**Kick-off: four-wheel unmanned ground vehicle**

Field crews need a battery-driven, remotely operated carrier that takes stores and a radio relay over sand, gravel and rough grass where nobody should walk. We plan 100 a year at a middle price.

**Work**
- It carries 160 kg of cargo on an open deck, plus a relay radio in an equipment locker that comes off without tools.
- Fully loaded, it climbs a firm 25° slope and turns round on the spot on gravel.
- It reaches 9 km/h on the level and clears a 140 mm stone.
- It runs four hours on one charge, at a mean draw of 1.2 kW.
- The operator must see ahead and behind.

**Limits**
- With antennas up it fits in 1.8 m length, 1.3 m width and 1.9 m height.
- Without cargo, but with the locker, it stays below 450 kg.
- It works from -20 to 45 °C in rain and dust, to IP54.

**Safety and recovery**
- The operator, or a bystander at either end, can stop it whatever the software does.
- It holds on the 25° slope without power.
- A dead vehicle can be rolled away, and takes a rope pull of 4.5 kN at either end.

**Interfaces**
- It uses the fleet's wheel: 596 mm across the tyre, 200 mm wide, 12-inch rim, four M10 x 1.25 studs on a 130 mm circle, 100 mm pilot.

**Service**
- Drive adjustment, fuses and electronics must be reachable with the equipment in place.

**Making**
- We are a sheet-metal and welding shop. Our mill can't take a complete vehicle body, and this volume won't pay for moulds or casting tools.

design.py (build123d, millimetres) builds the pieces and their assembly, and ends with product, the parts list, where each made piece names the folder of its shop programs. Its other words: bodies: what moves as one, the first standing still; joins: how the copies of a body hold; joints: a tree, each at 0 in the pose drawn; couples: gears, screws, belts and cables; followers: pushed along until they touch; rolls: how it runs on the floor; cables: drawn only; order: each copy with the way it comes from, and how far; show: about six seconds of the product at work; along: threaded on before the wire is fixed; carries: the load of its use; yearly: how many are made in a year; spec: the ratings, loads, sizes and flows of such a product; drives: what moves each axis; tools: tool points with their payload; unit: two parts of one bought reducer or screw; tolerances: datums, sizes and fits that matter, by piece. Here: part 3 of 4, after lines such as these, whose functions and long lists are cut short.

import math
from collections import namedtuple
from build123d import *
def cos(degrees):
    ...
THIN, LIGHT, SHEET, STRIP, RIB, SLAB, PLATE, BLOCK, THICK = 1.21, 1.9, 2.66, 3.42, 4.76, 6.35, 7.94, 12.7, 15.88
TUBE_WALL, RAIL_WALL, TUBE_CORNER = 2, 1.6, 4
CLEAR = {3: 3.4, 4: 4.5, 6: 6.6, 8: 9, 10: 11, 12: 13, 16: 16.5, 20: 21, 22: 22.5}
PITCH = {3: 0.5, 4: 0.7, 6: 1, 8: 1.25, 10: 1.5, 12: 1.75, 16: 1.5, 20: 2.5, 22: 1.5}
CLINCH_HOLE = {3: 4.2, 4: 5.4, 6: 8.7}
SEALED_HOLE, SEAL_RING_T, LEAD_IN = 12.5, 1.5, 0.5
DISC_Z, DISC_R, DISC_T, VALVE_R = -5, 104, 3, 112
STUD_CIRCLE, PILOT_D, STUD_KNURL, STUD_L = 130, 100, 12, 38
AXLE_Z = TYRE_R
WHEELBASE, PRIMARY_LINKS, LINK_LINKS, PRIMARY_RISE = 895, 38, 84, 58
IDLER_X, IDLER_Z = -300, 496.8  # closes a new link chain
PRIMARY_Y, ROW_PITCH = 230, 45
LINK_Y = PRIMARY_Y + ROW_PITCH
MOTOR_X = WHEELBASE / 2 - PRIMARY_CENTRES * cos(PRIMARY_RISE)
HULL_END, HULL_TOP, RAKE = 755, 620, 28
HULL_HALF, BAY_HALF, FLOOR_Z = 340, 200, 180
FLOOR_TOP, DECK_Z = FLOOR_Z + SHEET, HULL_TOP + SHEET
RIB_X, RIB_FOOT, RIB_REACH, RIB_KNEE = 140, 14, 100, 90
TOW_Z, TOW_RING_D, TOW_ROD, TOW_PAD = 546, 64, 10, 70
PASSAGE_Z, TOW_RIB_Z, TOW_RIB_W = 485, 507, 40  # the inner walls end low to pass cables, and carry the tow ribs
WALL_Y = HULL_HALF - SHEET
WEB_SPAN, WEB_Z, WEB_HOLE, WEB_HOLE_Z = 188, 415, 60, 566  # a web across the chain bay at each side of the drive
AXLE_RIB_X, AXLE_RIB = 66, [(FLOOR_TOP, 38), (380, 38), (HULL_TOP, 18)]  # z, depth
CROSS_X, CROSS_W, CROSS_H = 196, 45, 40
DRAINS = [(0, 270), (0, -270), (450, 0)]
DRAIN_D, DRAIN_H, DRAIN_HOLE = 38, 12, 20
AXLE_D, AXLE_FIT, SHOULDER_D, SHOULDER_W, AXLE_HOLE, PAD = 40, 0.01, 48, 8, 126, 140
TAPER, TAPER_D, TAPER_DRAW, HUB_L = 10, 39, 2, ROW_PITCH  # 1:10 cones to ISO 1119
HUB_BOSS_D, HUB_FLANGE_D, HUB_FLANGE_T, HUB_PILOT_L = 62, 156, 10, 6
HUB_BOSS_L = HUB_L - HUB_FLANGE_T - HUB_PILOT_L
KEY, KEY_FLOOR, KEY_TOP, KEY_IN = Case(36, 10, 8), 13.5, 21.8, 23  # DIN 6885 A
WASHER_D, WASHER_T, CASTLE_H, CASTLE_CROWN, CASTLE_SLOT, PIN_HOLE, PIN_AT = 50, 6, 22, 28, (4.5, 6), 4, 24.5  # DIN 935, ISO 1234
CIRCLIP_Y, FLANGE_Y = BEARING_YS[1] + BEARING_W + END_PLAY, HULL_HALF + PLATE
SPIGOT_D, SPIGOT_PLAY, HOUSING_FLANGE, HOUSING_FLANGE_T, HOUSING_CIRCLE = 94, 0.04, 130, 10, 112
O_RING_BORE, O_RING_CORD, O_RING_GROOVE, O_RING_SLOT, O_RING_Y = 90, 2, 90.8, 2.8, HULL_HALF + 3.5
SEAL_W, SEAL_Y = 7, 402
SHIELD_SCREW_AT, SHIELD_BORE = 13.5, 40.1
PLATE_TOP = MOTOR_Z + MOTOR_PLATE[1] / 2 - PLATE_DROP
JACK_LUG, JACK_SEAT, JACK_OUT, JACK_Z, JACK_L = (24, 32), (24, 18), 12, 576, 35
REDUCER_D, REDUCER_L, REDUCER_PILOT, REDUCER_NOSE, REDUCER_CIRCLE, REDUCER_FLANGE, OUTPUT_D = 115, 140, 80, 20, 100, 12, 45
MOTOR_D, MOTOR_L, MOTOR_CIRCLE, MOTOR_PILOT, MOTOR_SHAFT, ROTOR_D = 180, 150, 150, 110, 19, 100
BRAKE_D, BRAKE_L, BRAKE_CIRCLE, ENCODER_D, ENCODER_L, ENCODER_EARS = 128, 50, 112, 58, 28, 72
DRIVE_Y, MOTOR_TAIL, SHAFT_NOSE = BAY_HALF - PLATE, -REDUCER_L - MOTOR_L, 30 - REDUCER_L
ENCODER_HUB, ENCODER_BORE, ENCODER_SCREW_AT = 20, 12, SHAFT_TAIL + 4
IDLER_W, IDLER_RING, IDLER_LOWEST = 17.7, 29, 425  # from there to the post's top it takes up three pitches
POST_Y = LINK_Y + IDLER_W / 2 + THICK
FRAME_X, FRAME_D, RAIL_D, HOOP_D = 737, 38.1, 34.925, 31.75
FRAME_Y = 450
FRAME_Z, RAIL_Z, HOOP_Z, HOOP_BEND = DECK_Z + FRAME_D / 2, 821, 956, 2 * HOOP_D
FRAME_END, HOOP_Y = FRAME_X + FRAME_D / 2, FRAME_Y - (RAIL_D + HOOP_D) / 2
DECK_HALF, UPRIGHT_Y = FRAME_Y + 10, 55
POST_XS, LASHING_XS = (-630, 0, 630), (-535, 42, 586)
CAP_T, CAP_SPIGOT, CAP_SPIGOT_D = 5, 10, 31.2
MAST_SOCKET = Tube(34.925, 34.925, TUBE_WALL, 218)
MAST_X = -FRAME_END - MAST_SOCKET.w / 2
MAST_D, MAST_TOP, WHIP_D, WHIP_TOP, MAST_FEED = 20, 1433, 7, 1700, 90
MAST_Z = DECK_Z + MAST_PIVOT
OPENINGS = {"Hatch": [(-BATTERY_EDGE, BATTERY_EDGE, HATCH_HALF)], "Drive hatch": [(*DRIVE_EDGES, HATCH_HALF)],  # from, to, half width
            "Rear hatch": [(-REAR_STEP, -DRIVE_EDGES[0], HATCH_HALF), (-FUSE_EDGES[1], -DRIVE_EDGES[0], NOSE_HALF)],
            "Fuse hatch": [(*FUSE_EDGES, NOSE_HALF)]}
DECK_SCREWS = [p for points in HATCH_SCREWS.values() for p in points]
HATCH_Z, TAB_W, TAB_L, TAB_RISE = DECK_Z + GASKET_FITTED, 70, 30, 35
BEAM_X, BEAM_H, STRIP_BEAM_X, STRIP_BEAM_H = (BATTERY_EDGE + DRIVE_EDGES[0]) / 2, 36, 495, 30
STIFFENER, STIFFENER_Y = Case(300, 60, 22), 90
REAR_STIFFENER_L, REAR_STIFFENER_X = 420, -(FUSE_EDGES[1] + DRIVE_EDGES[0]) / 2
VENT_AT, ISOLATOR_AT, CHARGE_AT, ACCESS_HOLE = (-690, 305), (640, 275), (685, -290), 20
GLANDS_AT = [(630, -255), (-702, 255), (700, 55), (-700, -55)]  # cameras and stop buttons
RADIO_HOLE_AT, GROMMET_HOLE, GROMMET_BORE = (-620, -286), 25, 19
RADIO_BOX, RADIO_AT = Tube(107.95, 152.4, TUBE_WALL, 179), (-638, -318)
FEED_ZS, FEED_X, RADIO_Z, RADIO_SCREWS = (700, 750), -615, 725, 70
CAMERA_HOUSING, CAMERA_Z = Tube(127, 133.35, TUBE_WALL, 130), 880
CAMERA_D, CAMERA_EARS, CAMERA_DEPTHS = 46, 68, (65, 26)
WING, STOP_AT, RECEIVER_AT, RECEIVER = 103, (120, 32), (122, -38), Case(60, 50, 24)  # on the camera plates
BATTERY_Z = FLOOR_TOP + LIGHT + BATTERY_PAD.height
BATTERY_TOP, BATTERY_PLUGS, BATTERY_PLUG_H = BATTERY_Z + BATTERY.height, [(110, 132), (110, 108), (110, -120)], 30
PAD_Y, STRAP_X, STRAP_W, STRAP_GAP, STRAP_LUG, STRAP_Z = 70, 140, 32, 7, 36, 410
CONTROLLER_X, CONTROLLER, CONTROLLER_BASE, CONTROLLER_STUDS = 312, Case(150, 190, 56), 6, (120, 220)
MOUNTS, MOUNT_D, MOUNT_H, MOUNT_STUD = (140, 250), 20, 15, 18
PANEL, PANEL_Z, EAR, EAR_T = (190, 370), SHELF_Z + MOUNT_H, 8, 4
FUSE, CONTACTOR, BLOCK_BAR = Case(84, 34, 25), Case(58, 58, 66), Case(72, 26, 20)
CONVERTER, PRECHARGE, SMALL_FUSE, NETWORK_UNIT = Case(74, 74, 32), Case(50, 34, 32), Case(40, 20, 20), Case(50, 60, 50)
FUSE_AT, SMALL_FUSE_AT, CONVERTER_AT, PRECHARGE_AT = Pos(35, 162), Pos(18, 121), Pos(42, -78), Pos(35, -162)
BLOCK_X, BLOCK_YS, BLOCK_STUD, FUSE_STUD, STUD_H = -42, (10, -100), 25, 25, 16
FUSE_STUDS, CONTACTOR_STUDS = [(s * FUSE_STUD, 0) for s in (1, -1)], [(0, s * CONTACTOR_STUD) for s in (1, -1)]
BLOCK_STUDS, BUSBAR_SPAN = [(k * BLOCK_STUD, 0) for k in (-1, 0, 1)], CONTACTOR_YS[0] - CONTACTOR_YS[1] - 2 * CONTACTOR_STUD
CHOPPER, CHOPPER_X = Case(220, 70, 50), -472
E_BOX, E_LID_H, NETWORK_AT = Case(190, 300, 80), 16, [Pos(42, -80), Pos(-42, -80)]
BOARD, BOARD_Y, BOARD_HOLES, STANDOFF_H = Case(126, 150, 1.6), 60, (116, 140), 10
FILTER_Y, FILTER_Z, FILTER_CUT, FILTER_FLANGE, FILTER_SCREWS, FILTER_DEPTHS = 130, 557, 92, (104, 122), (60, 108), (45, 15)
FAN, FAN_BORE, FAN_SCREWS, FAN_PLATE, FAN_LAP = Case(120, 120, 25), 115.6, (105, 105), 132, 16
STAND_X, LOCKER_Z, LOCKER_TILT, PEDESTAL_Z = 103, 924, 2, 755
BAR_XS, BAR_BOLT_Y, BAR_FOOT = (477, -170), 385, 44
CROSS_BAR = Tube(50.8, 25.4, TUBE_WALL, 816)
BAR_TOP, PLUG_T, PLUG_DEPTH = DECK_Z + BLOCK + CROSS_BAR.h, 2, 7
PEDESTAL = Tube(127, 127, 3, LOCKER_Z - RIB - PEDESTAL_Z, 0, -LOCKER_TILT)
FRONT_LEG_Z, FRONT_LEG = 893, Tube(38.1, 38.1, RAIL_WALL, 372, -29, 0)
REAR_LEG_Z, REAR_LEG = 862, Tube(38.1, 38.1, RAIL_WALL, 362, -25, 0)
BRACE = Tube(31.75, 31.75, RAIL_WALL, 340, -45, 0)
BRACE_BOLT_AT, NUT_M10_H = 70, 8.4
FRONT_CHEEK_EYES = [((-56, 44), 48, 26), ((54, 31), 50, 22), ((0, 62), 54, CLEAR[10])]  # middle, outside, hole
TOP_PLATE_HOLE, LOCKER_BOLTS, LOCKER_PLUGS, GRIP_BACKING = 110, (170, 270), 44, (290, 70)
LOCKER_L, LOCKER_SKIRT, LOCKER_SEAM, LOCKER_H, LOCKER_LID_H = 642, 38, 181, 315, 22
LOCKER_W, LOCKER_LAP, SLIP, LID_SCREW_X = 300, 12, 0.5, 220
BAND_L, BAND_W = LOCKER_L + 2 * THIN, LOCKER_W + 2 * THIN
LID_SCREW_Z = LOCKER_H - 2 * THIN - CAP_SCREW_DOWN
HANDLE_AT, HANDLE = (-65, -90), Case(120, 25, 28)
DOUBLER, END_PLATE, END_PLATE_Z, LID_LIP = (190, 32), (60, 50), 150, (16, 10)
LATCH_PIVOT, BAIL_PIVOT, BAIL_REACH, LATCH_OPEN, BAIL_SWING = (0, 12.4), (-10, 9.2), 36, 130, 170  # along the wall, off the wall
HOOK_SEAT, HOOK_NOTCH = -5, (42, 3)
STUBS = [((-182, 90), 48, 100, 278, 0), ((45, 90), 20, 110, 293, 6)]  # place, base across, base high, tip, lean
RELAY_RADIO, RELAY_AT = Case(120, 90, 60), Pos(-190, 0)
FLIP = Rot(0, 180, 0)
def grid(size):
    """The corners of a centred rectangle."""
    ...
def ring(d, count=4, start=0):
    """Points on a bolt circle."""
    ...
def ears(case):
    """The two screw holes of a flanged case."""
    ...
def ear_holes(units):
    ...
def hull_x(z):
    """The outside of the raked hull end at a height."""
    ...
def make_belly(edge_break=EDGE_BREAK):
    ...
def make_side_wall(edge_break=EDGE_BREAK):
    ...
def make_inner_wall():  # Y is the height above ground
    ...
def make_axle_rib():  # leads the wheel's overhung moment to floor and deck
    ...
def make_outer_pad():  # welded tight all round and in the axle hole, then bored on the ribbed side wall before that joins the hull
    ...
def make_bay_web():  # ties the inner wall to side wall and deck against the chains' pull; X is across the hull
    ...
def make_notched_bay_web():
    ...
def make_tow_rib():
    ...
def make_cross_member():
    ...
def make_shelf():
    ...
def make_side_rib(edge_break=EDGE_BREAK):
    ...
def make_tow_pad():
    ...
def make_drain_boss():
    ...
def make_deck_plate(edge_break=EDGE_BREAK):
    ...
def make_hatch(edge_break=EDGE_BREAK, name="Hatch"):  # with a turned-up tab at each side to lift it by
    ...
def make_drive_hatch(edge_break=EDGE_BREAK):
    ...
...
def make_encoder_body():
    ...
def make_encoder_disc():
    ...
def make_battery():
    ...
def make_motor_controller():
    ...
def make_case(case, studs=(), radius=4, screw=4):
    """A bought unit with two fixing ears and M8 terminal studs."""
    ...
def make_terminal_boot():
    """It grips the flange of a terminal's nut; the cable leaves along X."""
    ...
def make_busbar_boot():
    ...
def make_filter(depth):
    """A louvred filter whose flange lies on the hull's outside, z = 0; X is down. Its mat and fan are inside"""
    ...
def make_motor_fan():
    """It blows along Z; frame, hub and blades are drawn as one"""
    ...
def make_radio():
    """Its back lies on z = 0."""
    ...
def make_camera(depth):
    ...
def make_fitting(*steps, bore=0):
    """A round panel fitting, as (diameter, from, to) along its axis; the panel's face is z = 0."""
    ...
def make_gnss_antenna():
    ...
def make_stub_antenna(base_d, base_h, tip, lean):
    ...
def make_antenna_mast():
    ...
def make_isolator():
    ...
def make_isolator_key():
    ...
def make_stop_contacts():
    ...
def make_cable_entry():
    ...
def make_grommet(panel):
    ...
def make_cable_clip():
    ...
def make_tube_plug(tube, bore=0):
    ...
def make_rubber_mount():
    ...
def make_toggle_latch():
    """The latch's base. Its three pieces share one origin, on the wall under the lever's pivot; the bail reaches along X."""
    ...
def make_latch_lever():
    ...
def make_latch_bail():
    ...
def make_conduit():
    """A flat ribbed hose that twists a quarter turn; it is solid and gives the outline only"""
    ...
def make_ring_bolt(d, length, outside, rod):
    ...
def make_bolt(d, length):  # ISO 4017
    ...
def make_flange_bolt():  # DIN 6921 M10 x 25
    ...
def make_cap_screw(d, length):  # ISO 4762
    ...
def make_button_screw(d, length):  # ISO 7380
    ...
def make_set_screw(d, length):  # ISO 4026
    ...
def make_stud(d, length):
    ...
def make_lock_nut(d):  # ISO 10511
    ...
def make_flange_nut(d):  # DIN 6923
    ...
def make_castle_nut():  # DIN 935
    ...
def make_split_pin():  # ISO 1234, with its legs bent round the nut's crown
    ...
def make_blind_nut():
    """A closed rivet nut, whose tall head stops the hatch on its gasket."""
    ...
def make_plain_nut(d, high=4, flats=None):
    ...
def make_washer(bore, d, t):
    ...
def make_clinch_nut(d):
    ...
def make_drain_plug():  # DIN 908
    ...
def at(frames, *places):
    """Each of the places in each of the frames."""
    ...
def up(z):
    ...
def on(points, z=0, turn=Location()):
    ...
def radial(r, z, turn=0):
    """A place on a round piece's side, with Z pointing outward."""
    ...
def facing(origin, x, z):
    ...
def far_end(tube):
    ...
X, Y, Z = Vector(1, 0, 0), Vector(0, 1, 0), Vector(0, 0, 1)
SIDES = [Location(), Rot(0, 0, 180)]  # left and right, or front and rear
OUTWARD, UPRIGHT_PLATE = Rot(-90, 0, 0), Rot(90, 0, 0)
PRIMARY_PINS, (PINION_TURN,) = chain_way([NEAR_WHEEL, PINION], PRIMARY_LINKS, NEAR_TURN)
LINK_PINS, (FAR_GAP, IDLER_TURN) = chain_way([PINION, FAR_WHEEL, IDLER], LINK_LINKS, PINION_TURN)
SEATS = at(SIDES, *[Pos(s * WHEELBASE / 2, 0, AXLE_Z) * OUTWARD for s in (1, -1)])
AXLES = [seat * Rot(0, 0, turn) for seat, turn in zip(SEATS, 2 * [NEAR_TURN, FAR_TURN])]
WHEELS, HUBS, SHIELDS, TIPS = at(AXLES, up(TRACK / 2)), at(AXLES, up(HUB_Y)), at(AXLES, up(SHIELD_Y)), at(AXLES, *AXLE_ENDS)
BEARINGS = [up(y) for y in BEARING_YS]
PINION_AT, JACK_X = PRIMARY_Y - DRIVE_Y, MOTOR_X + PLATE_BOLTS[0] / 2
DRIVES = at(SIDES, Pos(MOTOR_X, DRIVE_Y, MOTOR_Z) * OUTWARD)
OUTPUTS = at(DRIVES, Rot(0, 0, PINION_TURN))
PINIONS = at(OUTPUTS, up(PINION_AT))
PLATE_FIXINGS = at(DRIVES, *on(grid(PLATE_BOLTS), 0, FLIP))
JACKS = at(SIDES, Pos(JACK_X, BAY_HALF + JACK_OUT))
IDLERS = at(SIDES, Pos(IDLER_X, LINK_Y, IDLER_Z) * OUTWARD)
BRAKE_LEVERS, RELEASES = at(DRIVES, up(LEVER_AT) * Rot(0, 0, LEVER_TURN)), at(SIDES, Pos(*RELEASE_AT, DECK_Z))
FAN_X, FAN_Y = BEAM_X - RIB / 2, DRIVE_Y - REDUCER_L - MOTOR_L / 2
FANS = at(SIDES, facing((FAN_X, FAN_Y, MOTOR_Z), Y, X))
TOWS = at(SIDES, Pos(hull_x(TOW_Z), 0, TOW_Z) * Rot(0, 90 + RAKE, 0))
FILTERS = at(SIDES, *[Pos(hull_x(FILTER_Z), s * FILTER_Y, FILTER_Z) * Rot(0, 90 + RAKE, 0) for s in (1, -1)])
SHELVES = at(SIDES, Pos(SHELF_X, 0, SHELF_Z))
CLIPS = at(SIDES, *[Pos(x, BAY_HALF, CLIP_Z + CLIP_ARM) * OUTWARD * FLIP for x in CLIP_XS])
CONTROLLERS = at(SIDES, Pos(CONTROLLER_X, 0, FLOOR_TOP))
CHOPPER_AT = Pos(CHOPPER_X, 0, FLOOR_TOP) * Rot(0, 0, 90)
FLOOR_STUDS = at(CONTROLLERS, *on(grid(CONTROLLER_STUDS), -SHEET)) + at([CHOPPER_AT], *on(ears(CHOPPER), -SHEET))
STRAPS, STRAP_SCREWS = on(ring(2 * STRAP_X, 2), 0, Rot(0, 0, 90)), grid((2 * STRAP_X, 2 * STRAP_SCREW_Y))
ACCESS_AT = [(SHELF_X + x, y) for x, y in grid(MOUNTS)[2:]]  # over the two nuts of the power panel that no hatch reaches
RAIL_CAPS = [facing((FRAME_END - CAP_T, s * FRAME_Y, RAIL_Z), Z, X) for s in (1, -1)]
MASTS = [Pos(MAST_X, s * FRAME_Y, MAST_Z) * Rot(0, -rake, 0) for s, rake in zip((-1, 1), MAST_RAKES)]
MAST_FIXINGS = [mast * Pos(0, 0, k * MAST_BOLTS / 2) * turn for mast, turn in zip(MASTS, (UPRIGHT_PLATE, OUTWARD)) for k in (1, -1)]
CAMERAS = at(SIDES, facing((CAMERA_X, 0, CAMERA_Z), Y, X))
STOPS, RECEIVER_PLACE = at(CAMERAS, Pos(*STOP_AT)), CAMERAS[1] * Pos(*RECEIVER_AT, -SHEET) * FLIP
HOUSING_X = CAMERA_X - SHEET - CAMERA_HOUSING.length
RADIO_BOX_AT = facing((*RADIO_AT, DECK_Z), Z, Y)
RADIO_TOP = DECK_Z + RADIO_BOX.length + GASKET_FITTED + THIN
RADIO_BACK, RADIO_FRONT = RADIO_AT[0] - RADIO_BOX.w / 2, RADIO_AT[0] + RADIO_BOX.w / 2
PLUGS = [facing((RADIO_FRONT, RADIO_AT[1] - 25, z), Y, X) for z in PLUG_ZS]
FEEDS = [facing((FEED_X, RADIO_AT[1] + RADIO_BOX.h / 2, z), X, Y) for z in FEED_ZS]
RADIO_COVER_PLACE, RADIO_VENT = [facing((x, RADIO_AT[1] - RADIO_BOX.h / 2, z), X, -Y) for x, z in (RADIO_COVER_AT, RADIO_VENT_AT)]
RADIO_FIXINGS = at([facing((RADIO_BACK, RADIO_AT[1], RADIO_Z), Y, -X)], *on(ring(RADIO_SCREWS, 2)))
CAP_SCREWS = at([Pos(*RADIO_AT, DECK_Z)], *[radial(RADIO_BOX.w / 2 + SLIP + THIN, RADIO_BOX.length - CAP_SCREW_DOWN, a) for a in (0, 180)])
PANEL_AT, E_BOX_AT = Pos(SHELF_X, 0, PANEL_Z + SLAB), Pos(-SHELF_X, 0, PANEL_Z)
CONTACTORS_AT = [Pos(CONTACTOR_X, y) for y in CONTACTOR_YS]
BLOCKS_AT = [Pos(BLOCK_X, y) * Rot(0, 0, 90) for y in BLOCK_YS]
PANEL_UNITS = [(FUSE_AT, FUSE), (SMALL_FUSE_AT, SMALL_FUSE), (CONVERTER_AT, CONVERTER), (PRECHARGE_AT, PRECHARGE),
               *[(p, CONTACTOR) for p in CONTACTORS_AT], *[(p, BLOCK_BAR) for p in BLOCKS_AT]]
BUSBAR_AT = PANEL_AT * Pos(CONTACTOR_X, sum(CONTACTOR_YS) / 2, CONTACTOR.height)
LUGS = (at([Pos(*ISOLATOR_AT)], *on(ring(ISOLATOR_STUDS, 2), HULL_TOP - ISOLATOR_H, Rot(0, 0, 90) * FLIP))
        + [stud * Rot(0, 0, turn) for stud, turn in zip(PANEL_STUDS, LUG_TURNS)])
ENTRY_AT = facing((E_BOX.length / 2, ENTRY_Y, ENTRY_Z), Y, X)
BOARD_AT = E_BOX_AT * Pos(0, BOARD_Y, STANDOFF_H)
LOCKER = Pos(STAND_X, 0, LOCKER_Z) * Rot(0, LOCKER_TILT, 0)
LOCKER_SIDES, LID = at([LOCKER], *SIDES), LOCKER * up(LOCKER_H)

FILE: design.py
LOCKER_WALLS = at(LOCKER_SIDES, facing((0, LOCKER_W / 2, 0), X, -Y))
LATCHES = at(LOCKER_SIDES, facing((0, LOCKER_W / 2, HOOK_SEAT + BAIL_REACH), -Z, Y))
LOCKER_SOCKETS = at([LOCKER], *on(ring(LOCKER_PLUGS, 2, 90), 0, FLIP))
LID_SCREWS = at(LOCKER_SIDES, *[Pos(s * LID_SCREW_X, BAND_W / 2, LID_SCREW_Z) * OUTWARD for s in (1, -1)])
STUBS_AT = [LID * Pos(*stub[0]) for stub in STUBS]
BAR_FEET = on([(x, s * BAR_BOLT_Y) for x in BAR_XS for s in (1, -1)], DECK_Z)
CROSS_BARS = [facing((x, -CROSS_BAR.length / 2, BAR_TOP - CROSS_BAR.h / 2), Y, Z) for x in BAR_XS]
BRACES = [Pos(BAR_XS[1], s * (PEDESTAL.w + BRACE.w) / 2, BAR_TOP) * Rot(0, BRACE.start, 0) for s in (1, -1)]
FRONT_LEG_AT = Pos(STAND_X + PEDESTAL.h / 2, 0, FRONT_LEG_Z) * Rot(0, -FRONT_LEG.start, 0)
REAR_LEG_AT = Pos(STAND_X - PEDESTAL.h / 2, 0, REAR_LEG_Z) * Rot(0, 0, 180) * Rot(0, -REAR_LEG.start, 0)
LEG_BOLT = Pos(BAR_XS[0], 0, BAR_TOP) * UPRIGHT_PLATE * Pos(*FRONT_CHEEK_EYES[-1][0])
BRACE_BOLT = Pos(BRACE_BOLT_AT, 0, 0) * UPRIGHT_PLATE
BRACE_BOLTS = [BRACES[0] * BRACE_BOLT * FLIP, BRACES[1] * BRACE_BOLT]

# M4 screws with nuts: where each head bears, and the thickness that it grips.
UNIT_FIXINGS = ([(p, EAR_T + SLAB) for p in at([PANEL_AT], *on(ear_holes(PANEL_UNITS), EAR_T))]
                + [(p, EAR_T + LIGHT) for p in at(at([E_BOX_AT], *NETWORK_AT), *on(ears(NETWORK_UNIT), LIGHT + EAR_T))]
                + [(p, EAR_T + LIGHT) for p in at([LOCKER * RELAY_AT], *on(ears(RELAY_RADIO), LIGHT + EAR_T))]
                + [(p, EAR_T + THIN) for p in at([LID], *on(conduit_screws(), EAR_T))]
                + [(p, EAR_T + SHEET) for p in at(FILTERS, *on(grid(FILTER_SCREWS), EAR_T)) + at([RECEIVER_PLACE], *on(ears(RECEIVER), EAR_T))])
DECK_FITTINGS = on([*GLANDS_AT, VENT_AT], DECK_Z)
GNSS_AT = Pos(*RADIO_AT, RADIO_TOP)

PLACES = {
    "Belly": [up(FLOOR_Z)],
    "Side wall": at(SIDES, Pos(0, HULL_HALF, AXLE_Z) * UPRIGHT_PLATE),
    "Inner wall": at(SIDES, Pos(0, BAY_HALF + SHEET) * UPRIGHT_PLATE),
    "Outer pad": at(SEATS, up(HULL_HALF)),
    "Axle rib": at(SIDES, *[facing((s * WHEELBASE / 2 + k * AXLE_RIB_X - STRIP / 2, WALL_Y, 0), Y, X) for s in (1, -1) for k in (1, -1)]),
    "Bay web": at(SIDES, facing((MOTOR_X - (WEB_SPAN + LIGHT) / 2, 0, 0), Y, X)),
    "Notched bay web": at(SIDES, facing((MOTOR_X + (WEB_SPAN - LIGHT) / 2, 0, 0), Y, X)),
    "Jack seat": at(SIDES, Pos(MOTOR_X + (WEB_SPAN - LIGHT - JACK_SEAT[0]) / 2, BAY_HALF + SHEET + JACK_SEAT[1] / 2, JACK_Z - RIB)),
    "Idler post": at(SIDES, facing((IDLER_X, POST_Y, FLOOR_TOP), -X, Y)),
    "Strap lug": on(STRAP_SCREWS, STRAP_Z - PLATE),
    "Hatch beam": at(SIDES, facing((FAN_X, 0, HULL_TOP), Y, X)),
    "Strip beam": [facing((STRIP_BEAM_X - STRIP / 2, 0, HULL_TOP), Y, X)],
    "Fan plate": at(FANS, up(-SHEET)),
    "Tow rib": at(SIDES, Pos(hull_x(TOW_RIB_Z) - SHEET / cos(RAKE) - TOW_RIB_W / 2, 0, TOW_RIB_Z)),
    "Cross member": at(SIDES, Pos(CROSS_X, 0, FLOOR_TOP + CROSS_H) * FLIP),
    "Shelf": at(SHELVES, FLIP),
    "Side rib": at(SIDES, *[facing((s * RIB_X - RIB / 2, HULL_HALF, HULL_TOP), Y, X) for s in (1, -1)]),
    "Tow pad": at(TOWS, up(-SHEET) * FLIP),
    "Drain boss": on(DRAINS, FLOOR_Z, FLIP),
    "Sealing ring": on(DRAINS, FLOOR_Z - DRAIN_H, FLIP),
    "Drain plug": on(DRAINS, FLOOR_Z - DRAIN_H - SEAL_RING_T, FLIP),
    "Battery tray": [up(FLOOR_TOP)],
    "Floor stud": FLOOR_STUDS,
    "Deck plate": [up(HULL_TOP)],
    "Side tube": at(SIDES, facing((-FRAME_X, FRAME_Y, FRAME_Z), X, Y)),
    "End tube": at(SIDES, facing((FRAME_X, -FRAME_Y, FRAME_Z), Y, X)),
    "Rail post": at(SIDES, *[facing((x, FRAME_Y, FRAME_Z), Z, X) for x in POST_XS]),
    "Rail": [Pos(-FRAME_END, s * FRAME_Y, RAIL_Z) for s in (1, -1)],
    "Rail cap": RAIL_CAPS,
    "Rail eye": at(RAIL_CAPS, up(CAP_T)),
    "Hoop": at(SIDES, facing((FRAME_X, 0, FRAME_Z), Y, X)),
    "Hoop upright": at(SIDES, *[facing((FRAME_X, s * UPRIGHT_Y, FRAME_Z), Z, Y) for s in (1, -1)]),
    "Lashing eye": [Pos(x, s * (FRAME_Y - (FRAME_D + SLAB) / 2) + SLAB / 2, DECK_Z) * UPRIGHT_PLATE for s in (1, -1) for x in LASHING_XS],
    "Mast socket": [facing((MAST_X, -FRAME_Y, DECK_Z), Z, Y)],
    "Raked mast socket": [facing((MAST_X, FRAME_Y, DECK_Z), Z, Y)],
    "Radio box": [RADIO_BOX_AT],
    "Radio cover": [RADIO_COVER_PLACE],
    "Camera plate": at(CAMERAS, up(-SHEET)),
    "Camera housing": [Pos(HOUSING_X, 0, CAMERA_Z)],
    "Camera back": [facing((HOUSING_X, 0, CAMERA_Z), Y, -X)],
    "Blind nut M6": on(DECK_SCREWS, DECK_Z),
    "Clinch nut M6": at(SHELVES, *on(grid(MOUNTS), -LIGHT, FLIP)),
    "Weld nut": at(BAR_FEET, up(-SHEET) * FLIP) + at(PLATE_FIXINGS, up(-PLATE - SHEET) * FLIP),
    "Bonded seal M12": TOWS,
    "Tow ring": at(TOWS, up(SEAL_RING_T)),
    "Tow nut": at(TOWS, up(-SHEET - PLATE) * FLIP),

    "Bearing housing": SEATS,
    "Bearing outer ring": at(SEATS, *BEARINGS),
    "Bearing inner ring": at(AXLES, *BEARINGS),
    "Axle": AXLES,
    "Circlip": at(SEATS, up(CIRCLIP_Y)),
    "Shaft seal": at(SEATS, up(SEAL_Y + SEAL_W) * FLIP),
    "O-ring": at(SEATS, up(O_RING_Y)),
    "Housing screw, thread lock": at(SEATS, *on(ring(HOUSING_CIRCLE, 6, 30), FLANGE_Y + HOUSING_FLANGE_T)),
    "Sand shield": SHIELDS,
    "Set screw M6": at(SHIELDS, radial(AXLE_D / 2 + 6, SHIELD_SCREW_AT)),
    "Hub key": at(TIPS, radial(KEY_FLOOR, -KEY_IN)),
    "Chain wheel": at(AXLES[::2], up(PRIMARY_Y)),
    "Link sprocket": at(AXLES[1::2], up(LINK_Y) * Rot(180, 0, 0)),
    "Hub": HUBS,
    "Wheel stud": at(HUBS, *on(ring(STUD_CIRCLE), HUB_BOSS_L, FLIP)),
    "Axle washer": TIPS,
    "Axle nut": at(TIPS, up(WASHER_T) * Rot(0, 0, 90)),
    "Split pin": at(TIPS, radial(CASTLE_CROWN / 2, PIN_AT)),
    "Front rim": [WHEELS[0], WHEELS[3]],
    "Rear rim": WHEELS[1:3],
    "Tyre": WHEELS,
    "Wheel nut": at(WHEELS, *on(ring(STUD_CIRCLE), DISC_Z + DISC_T)),

    "Motor plate": DRIVES,
    "Jack lug": at(JACKS, up(PLATE_TOP)),
    "Jack screw, thread lock": at(JACKS, up(JACK_Z + JACK_L)),
    "Reducer housing": DRIVES,
    "Reducer output": OUTPUTS,
    "Reducer sun": DRIVES,
    "Motor stator": DRIVES,
    "Motor rotor": DRIVES,
    "Brake body": DRIVES,
    "Brake disc": DRIVES,
    "Brake lever": BRAKE_LEVERS,
    "Release guide": RELEASES,
    "Release handle": RELEASES,
    "Encoder body": DRIVES,
    "Encoder disc": DRIVES,
    "Set screw M4": at(DRIVES, radial(ENCODER_HUB / 2, ENCODER_SCREW_AT)),
    "Pinion": PINIONS,
    "Pinion washer": at(PINIONS, up(HUB_L)),
    "Pinion bolt, thread lock": at(PINIONS, up(HUB_L + WASHER_T)),
    "Reducer screw, thread lock": at(DRIVES, *on(ring(REDUCER_CIRCLE, start=45), PLATE)),
    "Motor screw": at(DRIVES, *on(ring(MOTOR_CIRCLE, start=45), REDUCER_FLANGE - REDUCER_L)),
    "Brake screw": at(DRIVES, *on(ring(BRAKE_CIRCLE, 3, 30), MOTOR_TAIL - BRAKE_L, FLIP)),
    "Plate bolt": PLATE_FIXINGS,
    "Primary chain": at(SIDES, OUTWARD * up(PRIMARY_Y)),
    "Link chain": at(SIDES, OUTWARD * up(LINK_Y)),
    "Idler sprocket": at(IDLERS, Rot(0, 0, IDLER_TURN)),
    "Idler bearing": at(IDLERS, up(-IDLER_W / 2)),
    "Idler spacer": at(IDLERS, up(IDLER_W / 2)),
    "Idler nut": at(IDLERS, up(IDLER_W / 2 + THICK + SHEET)),
    "Idler bolt, thread lock": at(IDLERS, up(-IDLER_W / 2) * FLIP),

    "Heat spreader": CONTROLLERS,
    "Motor controller": at(CONTROLLERS, up(SLAB)),
    "Brake chopper": [CHOPPER_AT],
    "Motor fan": FANS,
    "Fan screw, thread lock": at(FANS, *on(grid(FAN_SCREWS), FAN.height)),
    "Filter fan": FILTERS[:2],
    "Outlet filter": FILTERS[2:],
    "Battery pad": on(ring(2 * PAD_Y, 2, 90), FLOOR_TOP + LIGHT),
    "Battery": [up(BATTERY_Z)],
    "Battery strap": at(STRAPS, up(STRAP_Z)),
    "Strap pad": at(STRAPS, up(BATTERY_TOP + STRAP_GAP) * FLIP),
    "Rubber mount": at(SHELVES, *on(grid(MOUNTS))),
    "Power panel": [PANEL_AT * up(-SLAB)],
    "Main fuse": [PANEL_AT * FUSE_AT],
    "Auxiliary fuse": [PANEL_AT * SMALL_FUSE_AT],
    "Converter": [PANEL_AT * CONVERTER_AT],
    "Precharge module": [PANEL_AT * PRECHARGE_AT],
    "Contactor": at([PANEL_AT], *CONTACTORS_AT),
    "Distribution block": at([PANEL_AT], *BLOCKS_AT),
    "Busbar": [BUSBAR_AT],
    "Cable lug": LUGS,
    "Terminal nut": at(LUGS, up(SHEET)) + at([BUSBAR_AT], *on(ring(BUSBAR_SPAN, 2, 90), SHEET)),
    "Terminal boot": LUGS,
    "Busbar boot": [BUSBAR_AT],
    "Electronics box": [E_BOX_AT],
    "Standoff": at([BOARD_AT], *on(grid(BOARD_HOLES), -STANDOFF_H)),
    "Controller board": [BOARD_AT],
    "Board screw": at([BOARD_AT], *on(grid(BOARD_HOLES), BOARD.height)),
    "Video server": [E_BOX_AT * NETWORK_AT[0] * up(LIGHT)],
    "Network switch": [E_BOX_AT * NETWORK_AT[1] * up(LIGHT)],
    "Cable entry grommet": [E_BOX_AT * ENTRY_AT],
    "Lid spacer": at([E_BOX_AT], *on(grid(MOUNTS), LIGHT)),
    "Electronics lid": [E_BOX_AT * up(E_BOX.height + 2 * LIGHT) * FLIP],
    "Cable clip": CLIPS,
    "Stop button": STOPS,
    "Stop contacts": STOPS,
    "Stop receiver": [RECEIVER_PLACE],
    "Isolator": on([ISOLATOR_AT], HULL_TOP),
    "Isolator key": on([ISOLATOR_AT], HULL_TOP),
    "Charge socket": on([CHARGE_AT], DECK_Z),
    "Cable gland": DECK_FITTINGS[:-1],
    "Vent": [DECK_FITTINGS[-1], RADIO_VENT],
    "Access plug": on(ACCESS_AT, DECK_Z),
    "Deck grommet": on([RADIO_HOLE_AT], DECK_Z),
    "Grommet": [Pos(GLANDS_AT[0][0], 0, CAMERA_Z - CAMERA_HOUSING.h / 2) * FLIP],
    "Radio": [facing((RADIO_BACK + TUBE_WALL, RADIO_AT[1], RADIO_Z), Y, X)],
    "Payload connector": PLUGS,
    "Antenna socket": FEEDS,
    "Radio cap": [GNSS_AT * FLIP],
    "Cap gasket": [GNSS_AT * FLIP * up(THIN)],
    "GNSS antenna": [GNSS_AT],
    "Antenna mast": MASTS,
    "Antenna whip": at(MASTS, up(MAST_TOP - MAST_Z)),
    "Mast bolt": at(MAST_FIXINGS, up(MAST_SOCKET.h / 2)),
    "Front camera": CAMERAS[:1],
    "Rear camera": CAMERAS[1:],
    "Camera screw, thread lock": at(CAMERAS, *on(ring(CAMERA_EARS, 2, 90), EAR_T)),
    "Hatch gasket": [up(DECK_Z)],
    "Fuse hatch gasket": [up(DECK_Z)],

    **{name: [up(HATCH_Z)] for name in OPENINGS},
    "Hatch stiffener": on([(0, s * STIFFENER_Y) for s in (1, -1)], HATCH_Z - STIFFENER.height),
    "Rear hatch stiffener": on([(REAR_STIFFENER_X, s * STIFFENER_Y) for s in (1, -1)], HATCH_Z - STIFFENER.height),
    "Hatch screw": on(DECK_SCREWS, HATCH_Z + SHEET),

    "Bar foot": BAR_FEET,
    "Cross bar": CROSS_BARS,
    "Bar sleeve": at(BAR_FEET, facing((0, 0, BLOCK + TUBE_WALL), Z, X)),
    "Bar plug": at(CROSS_BARS, facing((0, 0, 0), Y, -X), far_end(CROSS_BAR)),
    "Stand bolt": at(BAR_FEET, up(BAR_TOP - DECK_Z)),
    "Pedestal": [facing((STAND_X, 0, PEDESTAL_Z), Z, X)],
    "Front leg": [FRONT_LEG_AT],
    "Leg plug": [FRONT_LEG_AT * far_end(FRONT_LEG)],
    "Rear leg": [REAR_LEG_AT],
    "Leg bush": [REAR_LEG_AT * far_end(REAR_LEG)],
    "Pedestal bush": [facing(REAR_LEG_AT.position + X * PEDESTAL.wall, Y, X)],
    "Brace": BRACES,
    "Brace sleeve": at(BRACES, BRACE_BOLT * facing((0, 0, BRACE.wall - BRACE.w / 2), Z, X)),
    "Brace plug": at(BRACES, far_end(BRACE)),
    "Front cheek": [Pos(BAR_XS[0], s * (FRONT_LEG.w + RIB) / 2 + RIB / 2, BAR_TOP) * UPRIGHT_PLATE for s in (1, -1)],
    "Rear cheek": [Pos(BAR_XS[1], s * (REAR_LEG.w + RIB) / 2 + RIB / 2, BAR_TOP) * UPRIGHT_PLATE for s in (1, -1)],
    "Top plate": [LOCKER * up(-RIB)],
    "Leg bolt": [LEG_BOLT * up(FRONT_LEG.w / 2 + RIB)],
    "Brace bolt": at(BRACE_BOLTS, up(BRACE.w / 2)),
    "Nut M10, thread lock": [LEG_BOLT * up(-FRONT_LEG.w / 2 - RIB) * FLIP] + at(BRACE_BOLTS, up(-BRACE.w / 2) * FLIP),
    "Latch hook": at(LOCKER_SIDES, facing((-RIB / 2, LOCKER_W / 2, 0), Y, X)),
    "Locating screw": at([LOCKER], *on(grid(LOCKER_BOLTS))),
    "Locker floor": [LOCKER],
    "Locker wall": LOCKER_WALLS,
    "Locker band": at(LOCKER_WALLS, Pos(0, LOCKER_SEAM, -THIN)),
    "Clinch nut M4": (at(LID_SCREWS, up(-THIN) * FLIP) + at(CAMERAS, *on(ring(CAMERA_EARS, 2, 90), -SHEET, FLIP))
                      + at(CAP_SCREWS, up(-THIN - SLIP - TUBE_WALL) * FLIP) + at(FANS, *on(grid(FAN_SCREWS), -SHEET, FLIP))),
    "Grip backing": at([LOCKER], facing((THIN - LOCKER_L / 2, 0, LIGHT + GRIP_BACKING[1] / 2), Y, X),
                       facing((LOCKER_L / 2, 0, LOCKER_SEAM + LOCKER_LAP + GRIP_BACKING[1] / 2), Y, -X)),
    "Rear grip": [LOCKER * Pos(-LOCKER_L / 2, RIB / 2, 0) * UPRIGHT_PLATE],
    "Front grip": [LOCKER * Pos(BAND_L / 2, RIB / 2, 0) * UPRIGHT_PLATE],
    "Wall doubler": at(LOCKER_WALLS, FLIP),
    "End plate": at(LOCKER_SIDES, facing((LOCKER_L / 2, 0, END_PLATE_Z), Y, X)),
    "Toggle latch": LATCHES,
    "Latch lever": LATCHES,
    "Latch bail": LATCHES,
    "Locker connector": LOCKER_SOCKETS,
    "Relay radio": [LOCKER * RELAY_AT * up(LIGHT)],
    "Locker lid": [LID * Rot(180, 0, 0)],
    "Lid handle": [LID * Pos(*HANDLE_AT)],
    "Lid lip": [LID * Pos(-BAND_L / 2 - SLIP - THIN, 0, 0) * FLIP],
    "Conduit": [LID],
    "Rear stub antenna": STUBS_AT[:1],
    "Front stub antenna": STUBS_AT[1:],

    "Unit screw": [place for place, _ in UNIT_FIXINGS],
    "Nut M4": [place * up(-grip) * FLIP for place, grip in UNIT_FIXINGS],
    "Screw M4, thread lock": (at(DRIVES, *on(ring(ENCODER_EARS, 2), MOTOR_TAIL - BRAKE_L - 2, FLIP))
                              + RADIO_FIXINGS + CAP_SCREWS + at(LID_SCREWS, up(SLIP + THIN))),
    "Screw M6, thread lock": (at(CLIPS, up(2.5)) + on(STRAP_SCREWS, STRAP_Z + SHEET)
                              + at([E_BOX_AT], *on(grid(MOUNTS), E_BOX.height + 2 * LIGHT))),
    "Nut M6": (at(CLIPS, up(-SHEET) * FLIP) + at(CONTROLLERS, *on(grid(CONTROLLER_STUDS), SLAB + CONTROLLER_BASE))
               + at([CHOPPER_AT], *on(ears(CHOPPER), EAR_T)) + at([PANEL_AT], *on(grid(MOUNTS)))
               + at(MAST_FIXINGS, up(-MAST_SOCKET.h / 2) * FLIP) + at([LOCKER], *on(grid(LOCKER_BOLTS), -RIB, FLIP))),
    "Panel nut M16": (at(DECK_FITTINGS + RELEASES, up(-SHEET) * FLIP) + at([*PLUGS, *FEEDS, RADIO_VENT], up(-TUBE_WALL) * FLIP)
                      + at([GNSS_AT, *STUBS_AT], up(-THIN) * FLIP) + at(LOCKER_SOCKETS, up(-LIGHT) * FLIP)),
    "Panel nut M22": on([CHARGE_AT], HULL_TOP, FLIP) + on([ISOLATOR_AT], DECK_Z) + at(STOPS, up(-SHEET) * FLIP),
}


def placed(name, piece):
    return [place * piece for place in PLACES[name]]


if __name__ == "__main__":
    assembly = Compound(children=[
        *placed("Belly", make_belly()),  # Belly
        *placed("Side wall", make_side_wall()),  # Side wall
        *placed("Inner wall", make_inner_wall()),  # Inner wall
        *placed("Outer pad", make_outer_pad()),  # Outer pad
        *placed("Axle rib", make_axle_rib()),  # Axle rib
        *placed("Bay web", make_bay_web()),  # Bay web
        *placed("Notched bay web", make_notched_bay_web()),  # Notched bay web
        *placed("Jack seat", make_jack_seat()),  # Jack seat
        *placed("Idler post", make_idler_post()),  # Idler post
        *placed("Strap lug", make_strap_lug()),  # Strap lug
        *placed("Hatch beam", make_hatch_beam()),  # Hatch beam
        *placed("Strip beam", make_strip_beam()),  # Strip beam
        *placed("Fan plate", make_fan_plate()),  # Fan plate
        *placed("Tow rib", make_tow_rib()),  # Tow rib
        *placed("Cross member", make_cross_member()),  # Cross member
        *placed("Shelf", make_shelf()),  # Shelf
        *placed("Side rib", make_side_rib()),  # Side rib
        *placed("Tow pad", make_tow_pad()),  # Tow pad
        *placed("Drain boss", make_drain_boss()),  # Drain boss
        *placed("Sealing ring", make_washer(16.2, 20, SEAL_RING_T)),  # Sealing ring
        *placed("Drain plug", make_drain_plug()),  # Drain plug
        *placed("Battery tray", make_battery_tray()),  # Battery tray
        *placed("Floor stud", make_stud(6, 25)),  # Floor stud
        *placed("Deck plate", make_deck_plate()),  # Deck plate
        *placed("Side tube", make_side_tube()),  # Side tube
        *placed("End tube", make_end_tube()),  # End tube
        *placed("Rail post", make_rail_post()),  # Rail post
        *placed("Rail", make_rail()),  # Rail
        *placed("Rail cap", make_rail_cap()),  # Rail cap
        *placed("Rail eye", make_ring_bolt(8, 13, 36, 6)),  # Rail eye
        *placed("Hoop", make_hoop()),  # Hoop
        *placed("Hoop upright", make_hoop_upright()),  # Hoop upright
        *placed("Lashing eye", make_lashing_eye()),  # Lashing eye
        *placed("Mast socket", make_mast_socket()),  # Mast socket
        *placed("Raked mast socket", make_raked_mast_socket()),  # Raked mast socket
        *placed("Radio box", make_radio_box()),  # Radio box
        *placed("Radio cover", make_radio_cover()),  # Radio cover
        *placed("Camera plate", make_camera_plate()),  # Camera plate
        *placed("Camera housing", make_camera_housing()),  # Camera housing
        *placed("Camera back", make_camera_back()),  # Camera back
        *placed("Blind nut M6", make_blind_nut()),  # Blind nut M6
        *placed("Clinch nut M6", make_clinch_nut(6)),  # Clinch nut M6
        *placed("Weld nut", make_plain_nut(10, 8, 17)),  # Weld nut
        *placed("Bonded seal M12", make_washer(12.7, 18, SEAL_RING_T)),  # Bonded seal M12
        *placed("Tow ring", make_ring_bolt(12, 30, TOW_RING_D, TOW_ROD)),  # Tow ring
        *placed("Tow nut", make_flange_nut(12)),  # Tow nut
        *placed("Bearing housing", make_bearing_housing()),  # Bearing housing
        *placed("Bearing outer ring", make_bearing_outer_ring()),  # Bearing outer ring
        *placed("Bearing inner ring", make_bearing_inner_ring()),  # Bearing inner ring
        *placed("Axle", make_axle()),  # Axle
        *placed("Link sprocket", make_link_sprocket()),  # Link sprocket
        *placed("Chain wheel", make_chain_wheel()),  # Chain wheel
        *placed("O-ring", make_o_ring()),  # O-ring
        *placed("Circlip", make_circlip()),  # Circlip
        *placed("Shaft seal", make_shaft_seal()),  # Shaft seal
        *placed("Housing screw, thread lock", make_cap_screw(8, 20)),  # Housing screw, thread lock
        *placed("Sand shield", make_sand_shield()),  # Sand shield
        *placed("Set screw M6", make_set_screw(6, 6)),  # Set screw M6
        *placed("Hub key", make_key()),  # Hub key
        *placed("Hub", make_hub()),  # Hub
        *placed("Wheel stud", make_wheel_stud()),  # Wheel stud
        *placed("Axle washer", make_washer(CLEAR[20], WASHER_D, WASHER_T)),  # Axle washer
        *placed("Axle nut", make_castle_nut()),  # Axle nut
        *placed("Split pin", make_split_pin()),  # Split pin
        *placed("Front rim", make_rim()),  # Front rim
        *placed("Rear rim", make_rim()),  # Rear rim
        *placed("Tyre", make_tyre()),  # Tyre
        *placed("Wheel nut", make_wheel_nut()),  # Wheel nut
        *placed("Motor plate", make_motor_plate()),  # Motor plate
        *placed("Jack lug", make_jack_lug()),  # Jack lug
        *placed("Jack screw, thread lock", make_bolt(10, JACK_L)),  # Jack screw, thread lock
        *placed("Reducer housing", make_reducer_housing()),  # Reducer housing
        *placed("Reducer output", make_reducer_output()),  # Reducer output
        *placed("Reducer sun", make_reducer_sun()),  # Reducer sun
        *placed("Motor stator", make_motor_stator()),  # Motor stator
        *placed("Motor rotor", make_motor_rotor()),  # Motor rotor
        *placed("Brake body", make_brake_body()),  # Brake body
        *placed("Brake disc", make_brake_disc()),  # Brake disc
        *placed("Brake lever", make_brake_lever()),  # Brake lever
        *placed("Release guide", make_release_guide()),  # Release guide
        *placed("Release handle", make_release_handle()),  # Release handle
        *placed("Encoder body", make_encoder_body()),  # Encoder body
        *placed("Encoder disc", make_encoder_disc()),  # Encoder disc
        *placed("Set screw M4", make_set_screw(4, 4)),  # Set screw M4
        *placed("Pinion", make_pinion()),  # Pinion
        *placed("Pinion washer", make_washer(CLEAR[12], WASHER_D, WASHER_T)),  # Pinion washer
        *placed("Pinion bolt, thread lock", make_bolt(12, 25)),  # Pinion bolt, thread lock
        *placed("Reducer screw, thread lock", make_cap_screw(10, 25)),  # Reducer screw, thread lock
        *placed("Motor screw", make_cap_screw(8, 25)),  # Motor screw
        *placed("Brake screw", make_cap_screw(6, 60)),  # Brake screw
        *placed("Plate bolt", make_flange_bolt()),  # Plate bolt
        *placed("Primary chain", make_chain(PRIMARY_PINS)),  # Primary chain
        *placed("Link chain", make_chain(LINK_PINS)),  # Link chain
        *placed("Idler sprocket", make_idler_sprocket()),  # Idler sprocket
        *placed("Idler bearing", make_washer(20.1, IDLER_RING, IDLER_W)),  # Idler bearing
        *placed("Idler spacer", make_idler_spacer()),  # Idler spacer
        *placed("Idler nut", make_idler_nut()),  # Idler nut
        *placed("Idler bolt, thread lock", make_bolt(20, 55)),  # Idler bolt, thread lock
        *placed("Heat spreader", make_heat_spreader()),  # Heat spreader
        *placed("Motor controller", make_motor_controller()),  # Motor controller
        *placed("Brake chopper", make_case(CHOPPER, screw=6)),  # Brake chopper
        *placed("Motor fan", make_motor_fan()),  # Motor fan
        *placed("Fan screw, thread lock", make_cap_screw(4, 35)),  # Fan screw, thread lock
        *placed("Filter fan", make_filter(FILTER_DEPTHS[0])),  # Filter fan
        *placed("Outlet filter", make_filter(FILTER_DEPTHS[1])),  # Outlet filter
        *placed("Battery pad", make_battery_pad()),  # Battery pad
        *placed("Battery", make_battery()),  # Battery
        *placed("Battery strap", make_battery_strap()),  # Battery strap
        *placed("Strap pad", make_strap_pad()),  # Strap pad
        *placed("Rubber mount", make_rubber_mount()),  # Rubber mount
        *placed("Power panel", make_power_panel()),  # Power panel
        *placed("Main fuse", make_case(FUSE, FUSE_STUDS)),  # Main fuse
        *placed("Auxiliary fuse", make_case(SMALL_FUSE)),  # Auxiliary fuse
        *placed("Converter", make_case(CONVERTER)),  # Converter
        *placed("Precharge module", make_case(PRECHARGE)),  # Precharge module
        *placed("Contactor", make_case(CONTACTOR, CONTACTOR_STUDS, 25)),  # Contactor
        *placed("Distribution block", make_case(BLOCK_BAR, BLOCK_STUDS)),  # Distribution block
        *placed("Busbar", make_busbar()),  # Busbar
        *placed("Cable lug", make_washer(8.4, 17, SHEET)),  # Cable lug
        *placed("Terminal nut", make_flange_nut(8)),  # Terminal nut
        *placed("Terminal boot", make_terminal_boot()),  # Terminal boot
        *placed("Busbar boot", make_busbar_boot()),  # Busbar boot
        *placed("Electronics box", make_electronics_box()),  # Electronics box
        *placed("Standoff", make_washer(3, CLINCH_HOLE[3], STANDOFF_H)),  # Standoff
        *placed("Controller board", make_controller_board()),  # Controller board
        *placed("Board screw", make_button_screw(3, 6)),  # Board screw
        *placed("Video server", make_case(NETWORK_UNIT)),  # Video server
        *placed("Network switch", make_case(NETWORK_UNIT)),  # Network switch
        *placed("Cable entry grommet", make_cable_entry()),  # Cable entry grommet
        *placed("Lid spacer", make_plain_nut(6, E_BOX.height)),  # Lid spacer
        *placed("Electronics lid", make_electronics_lid()),  # Electronics lid
        *placed("Cable clip", make_cable_clip()),  # Cable clip
        *placed("Stop button", make_fitting((22, -18, 0), (29.5, 0, 11), (20, 11, 20), (40, 20, 39))),  # Stop button
        *placed("Stop contacts", make_stop_contacts()),  # Stop contacts
        *placed("Stop receiver", make_case(RECEIVER)),  # Stop receiver
        *placed("Isolator", make_isolator()),  # Isolator
        *placed("Isolator key", make_isolator_key()),  # Isolator key
        *placed("Charge socket", make_fitting((22, -20, 0), (32, 0, 3), (28, 3, 22))),  # Charge socket
        *placed("Cable gland", make_fitting((16, -10, 0), (22, 0, 4), (19, 4, 24), bore=5.5)),  # Cable gland
        *placed("Vent", make_fitting((16, -10, 0), (22, 0, 10))),  # Vent
        *placed("Access plug", make_fitting((ACCESS_HOLE, -6, 0), (ACCESS_HOLE + 5, 0, 2.5))),  # Access plug
        *placed("Deck grommet", make_grommet(SHEET)),  # Deck grommet
        *placed("Grommet", make_grommet(TUBE_WALL)),  # Grommet
        *placed("Radio", make_radio()),  # Radio
        *placed("Payload connector", make_fitting((16, -10, 0), (28, 0, 22), (22, 22, 50), (26, 50, 58), (14, 58, 68))),  # Payload connector
        *placed("Antenna socket", make_fitting((16, -10, 0), (22, 0, 3), (19, 3, 24))),  # Antenna socket
        *placed("Radio cap", make_radio_cap()),  # Radio cap
        *placed("Cap gasket", make_cap_gasket()),  # Cap gasket
        *placed("GNSS antenna", make_gnss_antenna()),  # GNSS antenna
        *placed("Antenna mast", make_antenna_mast()),  # Antenna mast
        *placed("Antenna whip", make_fitting((WHIP_D, -20, WHIP_TOP - MAST_TOP))),  # Antenna whip
        *placed("Mast bolt", make_bolt(6, 45)),  # Mast bolt
        *placed("Front camera", make_camera(CAMERA_DEPTHS[0])),  # Front camera
        *placed("Rear camera", make_camera(CAMERA_DEPTHS[1])),  # Rear camera
        *placed("Camera screw, thread lock", make_button_screw(4, 10)),  # Camera screw, thread lock
        *placed("Hatch gasket", make_hatch_gasket()),  # Hatch gasket
        *placed("Fuse hatch gasket", make_fuse_hatch_gasket()),  # Fuse hatch gasket
        *placed("Hatch", make_hatch()),  # Hatch
        *placed("Drive hatch", make_drive_hatch()),  # Drive hatch
        *placed("Rear hatch", make_rear_hatch()),  # Rear hatch
        *placed("Fuse hatch", make_fuse_hatch()),  # Fuse hatch
        *placed("Hatch stiffener", make_hatch_stiffener()),  # Hatch stiffener
        *placed("Rear hatch stiffener", make_rear_hatch_stiffener()),  # Rear hatch stiffener
        *placed("Hatch screw", make_bolt(6, 16)),  # Hatch screw
        *placed("Bar foot", make_bar_foot()),  # Bar foot
        *placed("Cross bar", make_cross_bar()),  # Cross bar
        *placed("Bar sleeve", make_bar_sleeve()),  # Bar sleeve
        *placed("Bar plug", make_tube_plug(CROSS_BAR)),  # Bar plug
        *placed("Stand bolt", make_bolt(10, 50)),  # Stand bolt
        *placed("Pedestal", make_pedestal()),  # Pedestal
        *placed("Front leg", make_front_leg()),  # Front leg
        *placed("Leg plug", make_tube_plug(FRONT_LEG)),  # Leg plug
        *placed("Rear leg", make_rear_leg()),  # Rear leg
        *placed("Leg bush", make_tube_plug(REAR_LEG, GROMMET_BORE)),  # Leg bush
        *placed("Pedestal bush", make_fitting((GROMMET_HOLE, -5, 0), (30, 0, 2.5), bore=GROMMET_BORE)),  # Pedestal bush
        *placed("Brace", make_brace()),  # Brace
        *placed("Brace sleeve", make_brace_sleeve()),  # Brace sleeve
        *placed("Brace plug", make_tube_plug(BRACE)),  # Brace plug
        *placed("Front cheek", make_front_cheek()),  # Front cheek
        *placed("Rear cheek", make_rear_cheek()),  # Rear cheek
        *placed("Top plate", make_top_plate()),  # Top plate
        *placed("Leg bolt", make_bolt(10, 60)),  # Leg bolt
        *placed("Brace bolt", make_bolt(10, 45)),  # Brace bolt
        *placed("Nut M10, thread lock", make_plain_nut(10, NUT_M10_H)),  # Nut M10, thread lock
        *placed("Latch hook", make_latch_hook()),  # Latch hook
        *placed("Locating screw", make_cap_screw(6, 16)),  # Locating screw
        *placed("Locker floor", make_locker_floor()),  # Locker floor
        *placed("Locker wall", make_locker_wall()),  # Locker wall
        *placed("Locker band", make_locker_band()),  # Locker band
        *placed("Clinch nut M4", make_clinch_nut(4)),  # Clinch nut M4
        *placed("Grip backing", make_grip_backing()),  # Grip backing
        *placed("Rear grip", make_rear_grip()),  # Rear grip
        *placed("Front grip", make_front_grip()),  # Front grip
        *placed("Wall doubler", make_wall_doubler()),  # Wall doubler
        *placed("End plate", make_end_plate()),  # End plate
        *placed("Toggle latch", make_toggle_latch()),  # Toggle latch
        *placed("Latch lever", make_latch_lever()),  # Latch lever
        *placed("Latch bail", make_latch_bail()),  # Latch bail
        *placed("Locker connector", make_fitting((16, -10, 0), (28, 0, 14), (22, 14, 36))),  # Locker connector
        *placed("Relay radio", make_case(RELAY_RADIO)),  # Relay radio
        *placed("Locker lid", make_locker_lid()),  # Locker lid
        *placed("Lid handle", make_lid_handle()),  # Lid handle
        *placed("Lid lip", make_lid_lip()),  # Lid lip
        *placed("Conduit", make_conduit()),  # Conduit
        *placed("Rear stub antenna", make_stub_antenna(*STUBS[0][1:])),  # Rear stub antenna
        *placed("Front stub antenna", make_stub_antenna(*STUBS[1][1:])),  # Front stub antenna
        *placed("Unit screw", make_button_screw(4, 16)),  # Unit screw
        *placed("Nut M4", make_lock_nut(4)),  # Nut M4
        *placed("Screw M4, thread lock", make_button_screw(4, 8)),  # Screw M4, thread lock
        *placed("Screw M6, thread lock", make_button_screw(6, 16)),  # Screw M6, thread lock
        *placed("Nut M6", make_lock_nut(6)),  # Nut M6
        *placed("Panel nut M16", make_plain_nut(16)),  # Panel nut M16
        *placed("Panel nut M22", make_plain_nut(22)),  # Panel nut M22
    ])


# ======================================================== Pieces

def copies(*names):
    return [f"{name}-{k + 1}" for name in names for k in range(len(PLACES[name]))]


def place_of(copy):
    name, _, k = copy.rpartition("-")
    return PLACES[name][int(k) - 1]


def made(material, finish, *names):
    return {name: {"folder": name.lower().replace(" ", "_"), "material": material, "finish": finish} for name in names}


def thread(d, start, end, male=False, pitch=None):
    start, end = [(0, 0, p) if isinstance(p, (int, float)) else p for p in (start, end)]
    return {"male": male, "d": d, "pitch": pitch or PITCH[d], "from": list(start), "to": list(end)}


def tapped(d, points, z0, z1, male=False):
    return [thread(d, (*p, z0), (*p, z1), male) for p in points]


def side_threads(d, outside, bore, z, *turns):
    return [thread(d, radial(outside / 2, z, turn).position, radial(bore / 2, z, turn).position) for turn in turns]


def bought(name, material, finish, grams, *threads):
    return {"bought": name, "material": material, "finish": finish, "grams": grams, **({"threads": list(threads)} if threads else {})}


STEEL, HULL_STEEL, ALUMINIUM = "mild steel S235", "structural steel S355", "aluminium 5052-H32"
HULL_PAINT, FRAME_PAINT, GREEN, BLACK = "#363b2e paint", "#5d6456 paint", "#38492c paint", "#15181a paint"
WHEEL = "all-terrain wheel 12 x 6.5, 4 x 130, with tubeless tyre 23.5 x 8 - 12"
BEARING = "deep-groove ball bearing 6208-2RS, 40 x 80 x 18"
IDLER_UNIT = "idler sprocket 16B-1, 12 hardened teeth, on a sealed ball bearing, bore 20"
REDUCER = "two-stage planetary reducer size 120, 20:1, 290 N m rated, 520 N m peak, taper roller output bearings for 9 kN, spline 8 x 32 x 38"
MOTOR = "brushless motor 48 V 4400 W, 3000 rpm, 14 N m rated in forced air, 35 N m peak, with Hall sensors and thermistor"
BRAKE = "spring-applied brake 20 N m, 24 V 30 W, bore 19, with hand release and its monitoring switch"
RELEASE = "twist-lock T-handle with Bowden cable, stroke 15, M16, sealed"
LATCH = "weld-on toggle latch 110 x 36, wire bail, 1600 N"
ENCODER = "hollow-shaft incremental encoder 58 mm, 1024 lines, 5 V"
STOP = "emergency stop button 22 mm, head 40, twist release, 2 NC, 24 V 6 A, sealed contact block, IP65"
ISOLATOR = "battery isolator switch 60 V 275 A, IP67"
ANTENNA = "glass-fibre whip antenna, 50 ohm, N socket"
PANEL_THREAD = thread(16, 0, -10, True)

PIECES = {
    **made(HULL_STEEL, HULL_PAINT, "Belly", "Side wall", "Inner wall", "Deck plate", "Axle rib", "Hatch beam", "Idler post", "Tow rib"),
    **made(HULL_STEEL, GREEN, "Grip backing"),
    **made(HULL_STEEL, "zinc steel", "Battery strap"),
    **made(STEEL, HULL_PAINT, "Outer pad", "Bay web", "Notched bay web", "Jack seat", "Cross member", "Shelf", "Side rib", "Tow pad",
           "Drain boss", "Battery tray", "Strap lug", "Strip beam", "Fan plate", "Cross bar", "Bar sleeve", "Bar foot"),
    **made(STEEL, FRAME_PAINT, "Side tube", "End tube", "Rail post", "Rail", "Rail cap", "Hoop", "Hoop upright", "Lashing eye", "Mast socket",
           "Raked mast socket", "Radio box", "Radio cover", "Radio cap", "Camera plate", "Camera housing", "Camera back"),
    **made(STEEL, GREEN, "Front leg", "Brace", "Brace sleeve", "Top plate", "Latch hook", "Locker floor", "Locker wall", "Wall doubler",
           "End plate", "Locker band", "Locker lid", "Lid lip"),
    **made(STEEL, BLACK, "Pedestal", "Rear leg", "Front cheek", "Rear cheek", "Rear grip", "Front grip", "Lid handle"),
    **made(STEEL, "zinc steel", "Motor plate", "Jack lug", "Idler spacer", "Idler nut"),
    **made("alloy steel 42CrMo4", "blackened steel", "Axle"),
    **made("steel C45", FRAME_PAINT, "Hub"),
    **made("steel C45", "blackened steel", "Chain wheel", "Link sprocket", "Pinion"),
    **made("aluminium 6061-T6", "black anodised aluminium", "Bearing housing", "Sand shield"),
    **made(ALUMINIUM, "aluminium", "Heat spreader", "Electronics box", "Electronics lid"),
    **made(ALUMINIUM, GREEN, *OPENINGS, "Hatch stiffener", "Rear hatch stiffener"),
    **made("rubber EPDM", "black rubber", "Battery pad"),
    **made("foam", "black rubber", "Hatch gasket", "Fuse hatch gasket", "Cap gasket", "Strap pad"),  # closed-cell EPDM
    **made("phenolic laminate", "#6b4226 plastic", "Power panel"),
    **made("copper", "copper", "Busbar"),
    **made("FR4", "green plastic", "Controller board"),  # varnished against dew, all but its sockets

    "Tyre": bought(WHEEL, "rubber NR", "black rubber", 6500),
    "Front rim": bought(WHEEL, "steel", "#56614e paint", 4450),
    "Rear rim": bought(WHEEL, "steel", "#94866a paint", 4450),
    "Wheel stud": bought("knurled wheel stud M10 x 1.25 x 50, 10.9", "steel", "blackened steel", 40,
                         thread(10, -HUB_FLANGE_T, -HUB_FLANGE_T - STUD_L, True, 1.25)),
    "Wheel nut": bought("flanged wheel lock nut M10 x 1.25", "steel", "zinc steel", 22, thread(10, 0, 14, pitch=1.25)),
    "Bearing outer ring": bought(BEARING, "bearing steel 100Cr6 with rubber seals", "bright steel", 245),
    "Bearing inner ring": bought(BEARING, "bearing steel 100Cr6", "bright steel", 125),
    "Circlip": {**bought("bore circlip DIN 472 80 x 2.5, groove 83.5 x 2.65", "spring steel", "blackened steel", 24), "flexible": True},
    "Shaft seal": bought("rotary shaft seal 40 x 80 x 7, type AS, nbr", "rubber", "black rubber", 45),
    "Hub key": bought("parallel key DIN 6885 A 10 x 8 x 36", "steel C45", "steel", 21),
    "Axle nut": bought("castle nut DIN 935 M20, class 8", "steel", "zinc flake steel", 73, thread(20, 0, CASTLE_H)),
    "Split pin": {**bought("opened split pin ISO1234 4 x 40, zinc-plated steel", "mild steel", "zinc steel", 4), "set": True},
    "Idler sprocket": bought(IDLER_UNIT, "steel C45", "steel", 680),
    "Idler bearing": bought(IDLER_UNIT, "bearing steel 100Cr6", "bright steel", 47),
    "Link chain": bought(f"roller chain 16B-1, simplex, {LINK_LINKS} pitches", "steel", "grey steel", 5760),
    "Primary chain": bought(f"roller chain 16B-1, simplex, {PRIMARY_LINKS} pitches", "steel", "grey steel", 2610),
    "Reducer housing": bought(REDUCER, "steel and aluminium", "black anodised aluminium", 4700, *tapped(10, ring(REDUCER_CIRCLE, start=45), 0, -22)),
    "Reducer output": bought(REDUCER, "steel", "steel", 3300, thread(12, PINION_AT + HUB_L - 1, PINION_AT + HUB_L - 28)),
    "Reducer sun": bought(REDUCER, "steel", "steel", 280),
    "Motor stator": bought(MOTOR, "aluminium", "aluminium", 6900, *tapped(8, ring(MOTOR_CIRCLE, start=45), -REDUCER_L, -REDUCER_L - 18),
                           *tapped(6, ring(BRAKE_CIRCLE, 3, 30), MOTOR_TAIL, MOTOR_TAIL + 14)),
    "Motor rotor": bought(MOTOR, "steel", "steel", 3500),
    "Brake body": bought(BRAKE, "steel", "zinc steel", 2600, *tapped(4, ring(ENCODER_EARS, 2), MOTOR_TAIL - BRAKE_L, MOTOR_TAIL - BRAKE_L + 9)),
    "Brake disc": bought(BRAKE, "aluminium", "grey steel", 260),
    "Brake lever": bought(BRAKE, "steel", "zinc steel", 125),
    "Release guide": bought(RELEASE, "stainless steel 304", "steel", 55, PANEL_THREAD),
    "Release handle": bought(RELEASE, "stainless steel 304", "#d8b400 plastic", 30),
    "Encoder body": bought(ENCODER, "aluminium", "black anodised aluminium", 170),
    "Encoder disc": bought(ENCODER, "steel", "steel", 50, *side_threads(4, ENCODER_HUB, ENCODER_BORE, ENCODER_SCREW_AT, 0)),
    "Motor controller": bought("brushless motor controller 48 V, 120 A rated, 200 A peak, CAN", "aluminium", "aluminium", 2400),
    "Battery": bought("LiFePO4 battery pack 51.2 V 100 Ah, 200 A, self-warming, with BMS protection and thermistors", "steel", "#23405c paint", 45000),

    "Brake chopper": bought("brake chopper 58 V with resistor 0.7 ohm, 1 kW on a plate, 4.8 kW for 10 s, thermal cut-out and fuse",
                            "aluminium", "aluminium", 1800),
    "Motor fan": bought("axial fan 120 x 25, 24 V 6 W, ball bearings", "PBT-GF30 V0", "black plastic", 172),
    "Filter fan": bought("filter fan 24 V 12 W, 110 m3/h, cut-out 92, with gasket, IP55", "PC-ABS V0", "black plastic", 260),
    "Outlet filter": bought("louvred outlet filter, cut-out 92, with gasket, IP55", "PC-ABS V0", "black plastic", 70),
    "Stop receiver": bought("radio stop receiver 24 V 2 W, two safety relays 6 A in series, open without signal, IP67", "PC V0", "#d8b400 plastic", 110),
    "Terminal boot": bought("push-on insulating boot for an M8 terminal", "rubber EPDM", "black rubber", 5),
    "Busbar boot": bought("push-on insulating boot for a two-stud link", "rubber EPDM", "black rubber", 28),
    "Main fuse": bought("ANL fuse 80 V 200 A in its holder", "PBT-GF30 V0", "black plastic", 160,
                        *tapped(8, FUSE_STUDS, FUSE.height, FUSE.height + STUD_H, True)),
    "Contactor": bought("sealed DC contactor 250 A, coil 24 V 4 W, mirror contact", "PBT-GF30 V0", "black plastic", 430,
                        *tapped(8, CONTACTOR_STUDS, CONTACTOR.height, CONTACTOR.height + STUD_H, True)),
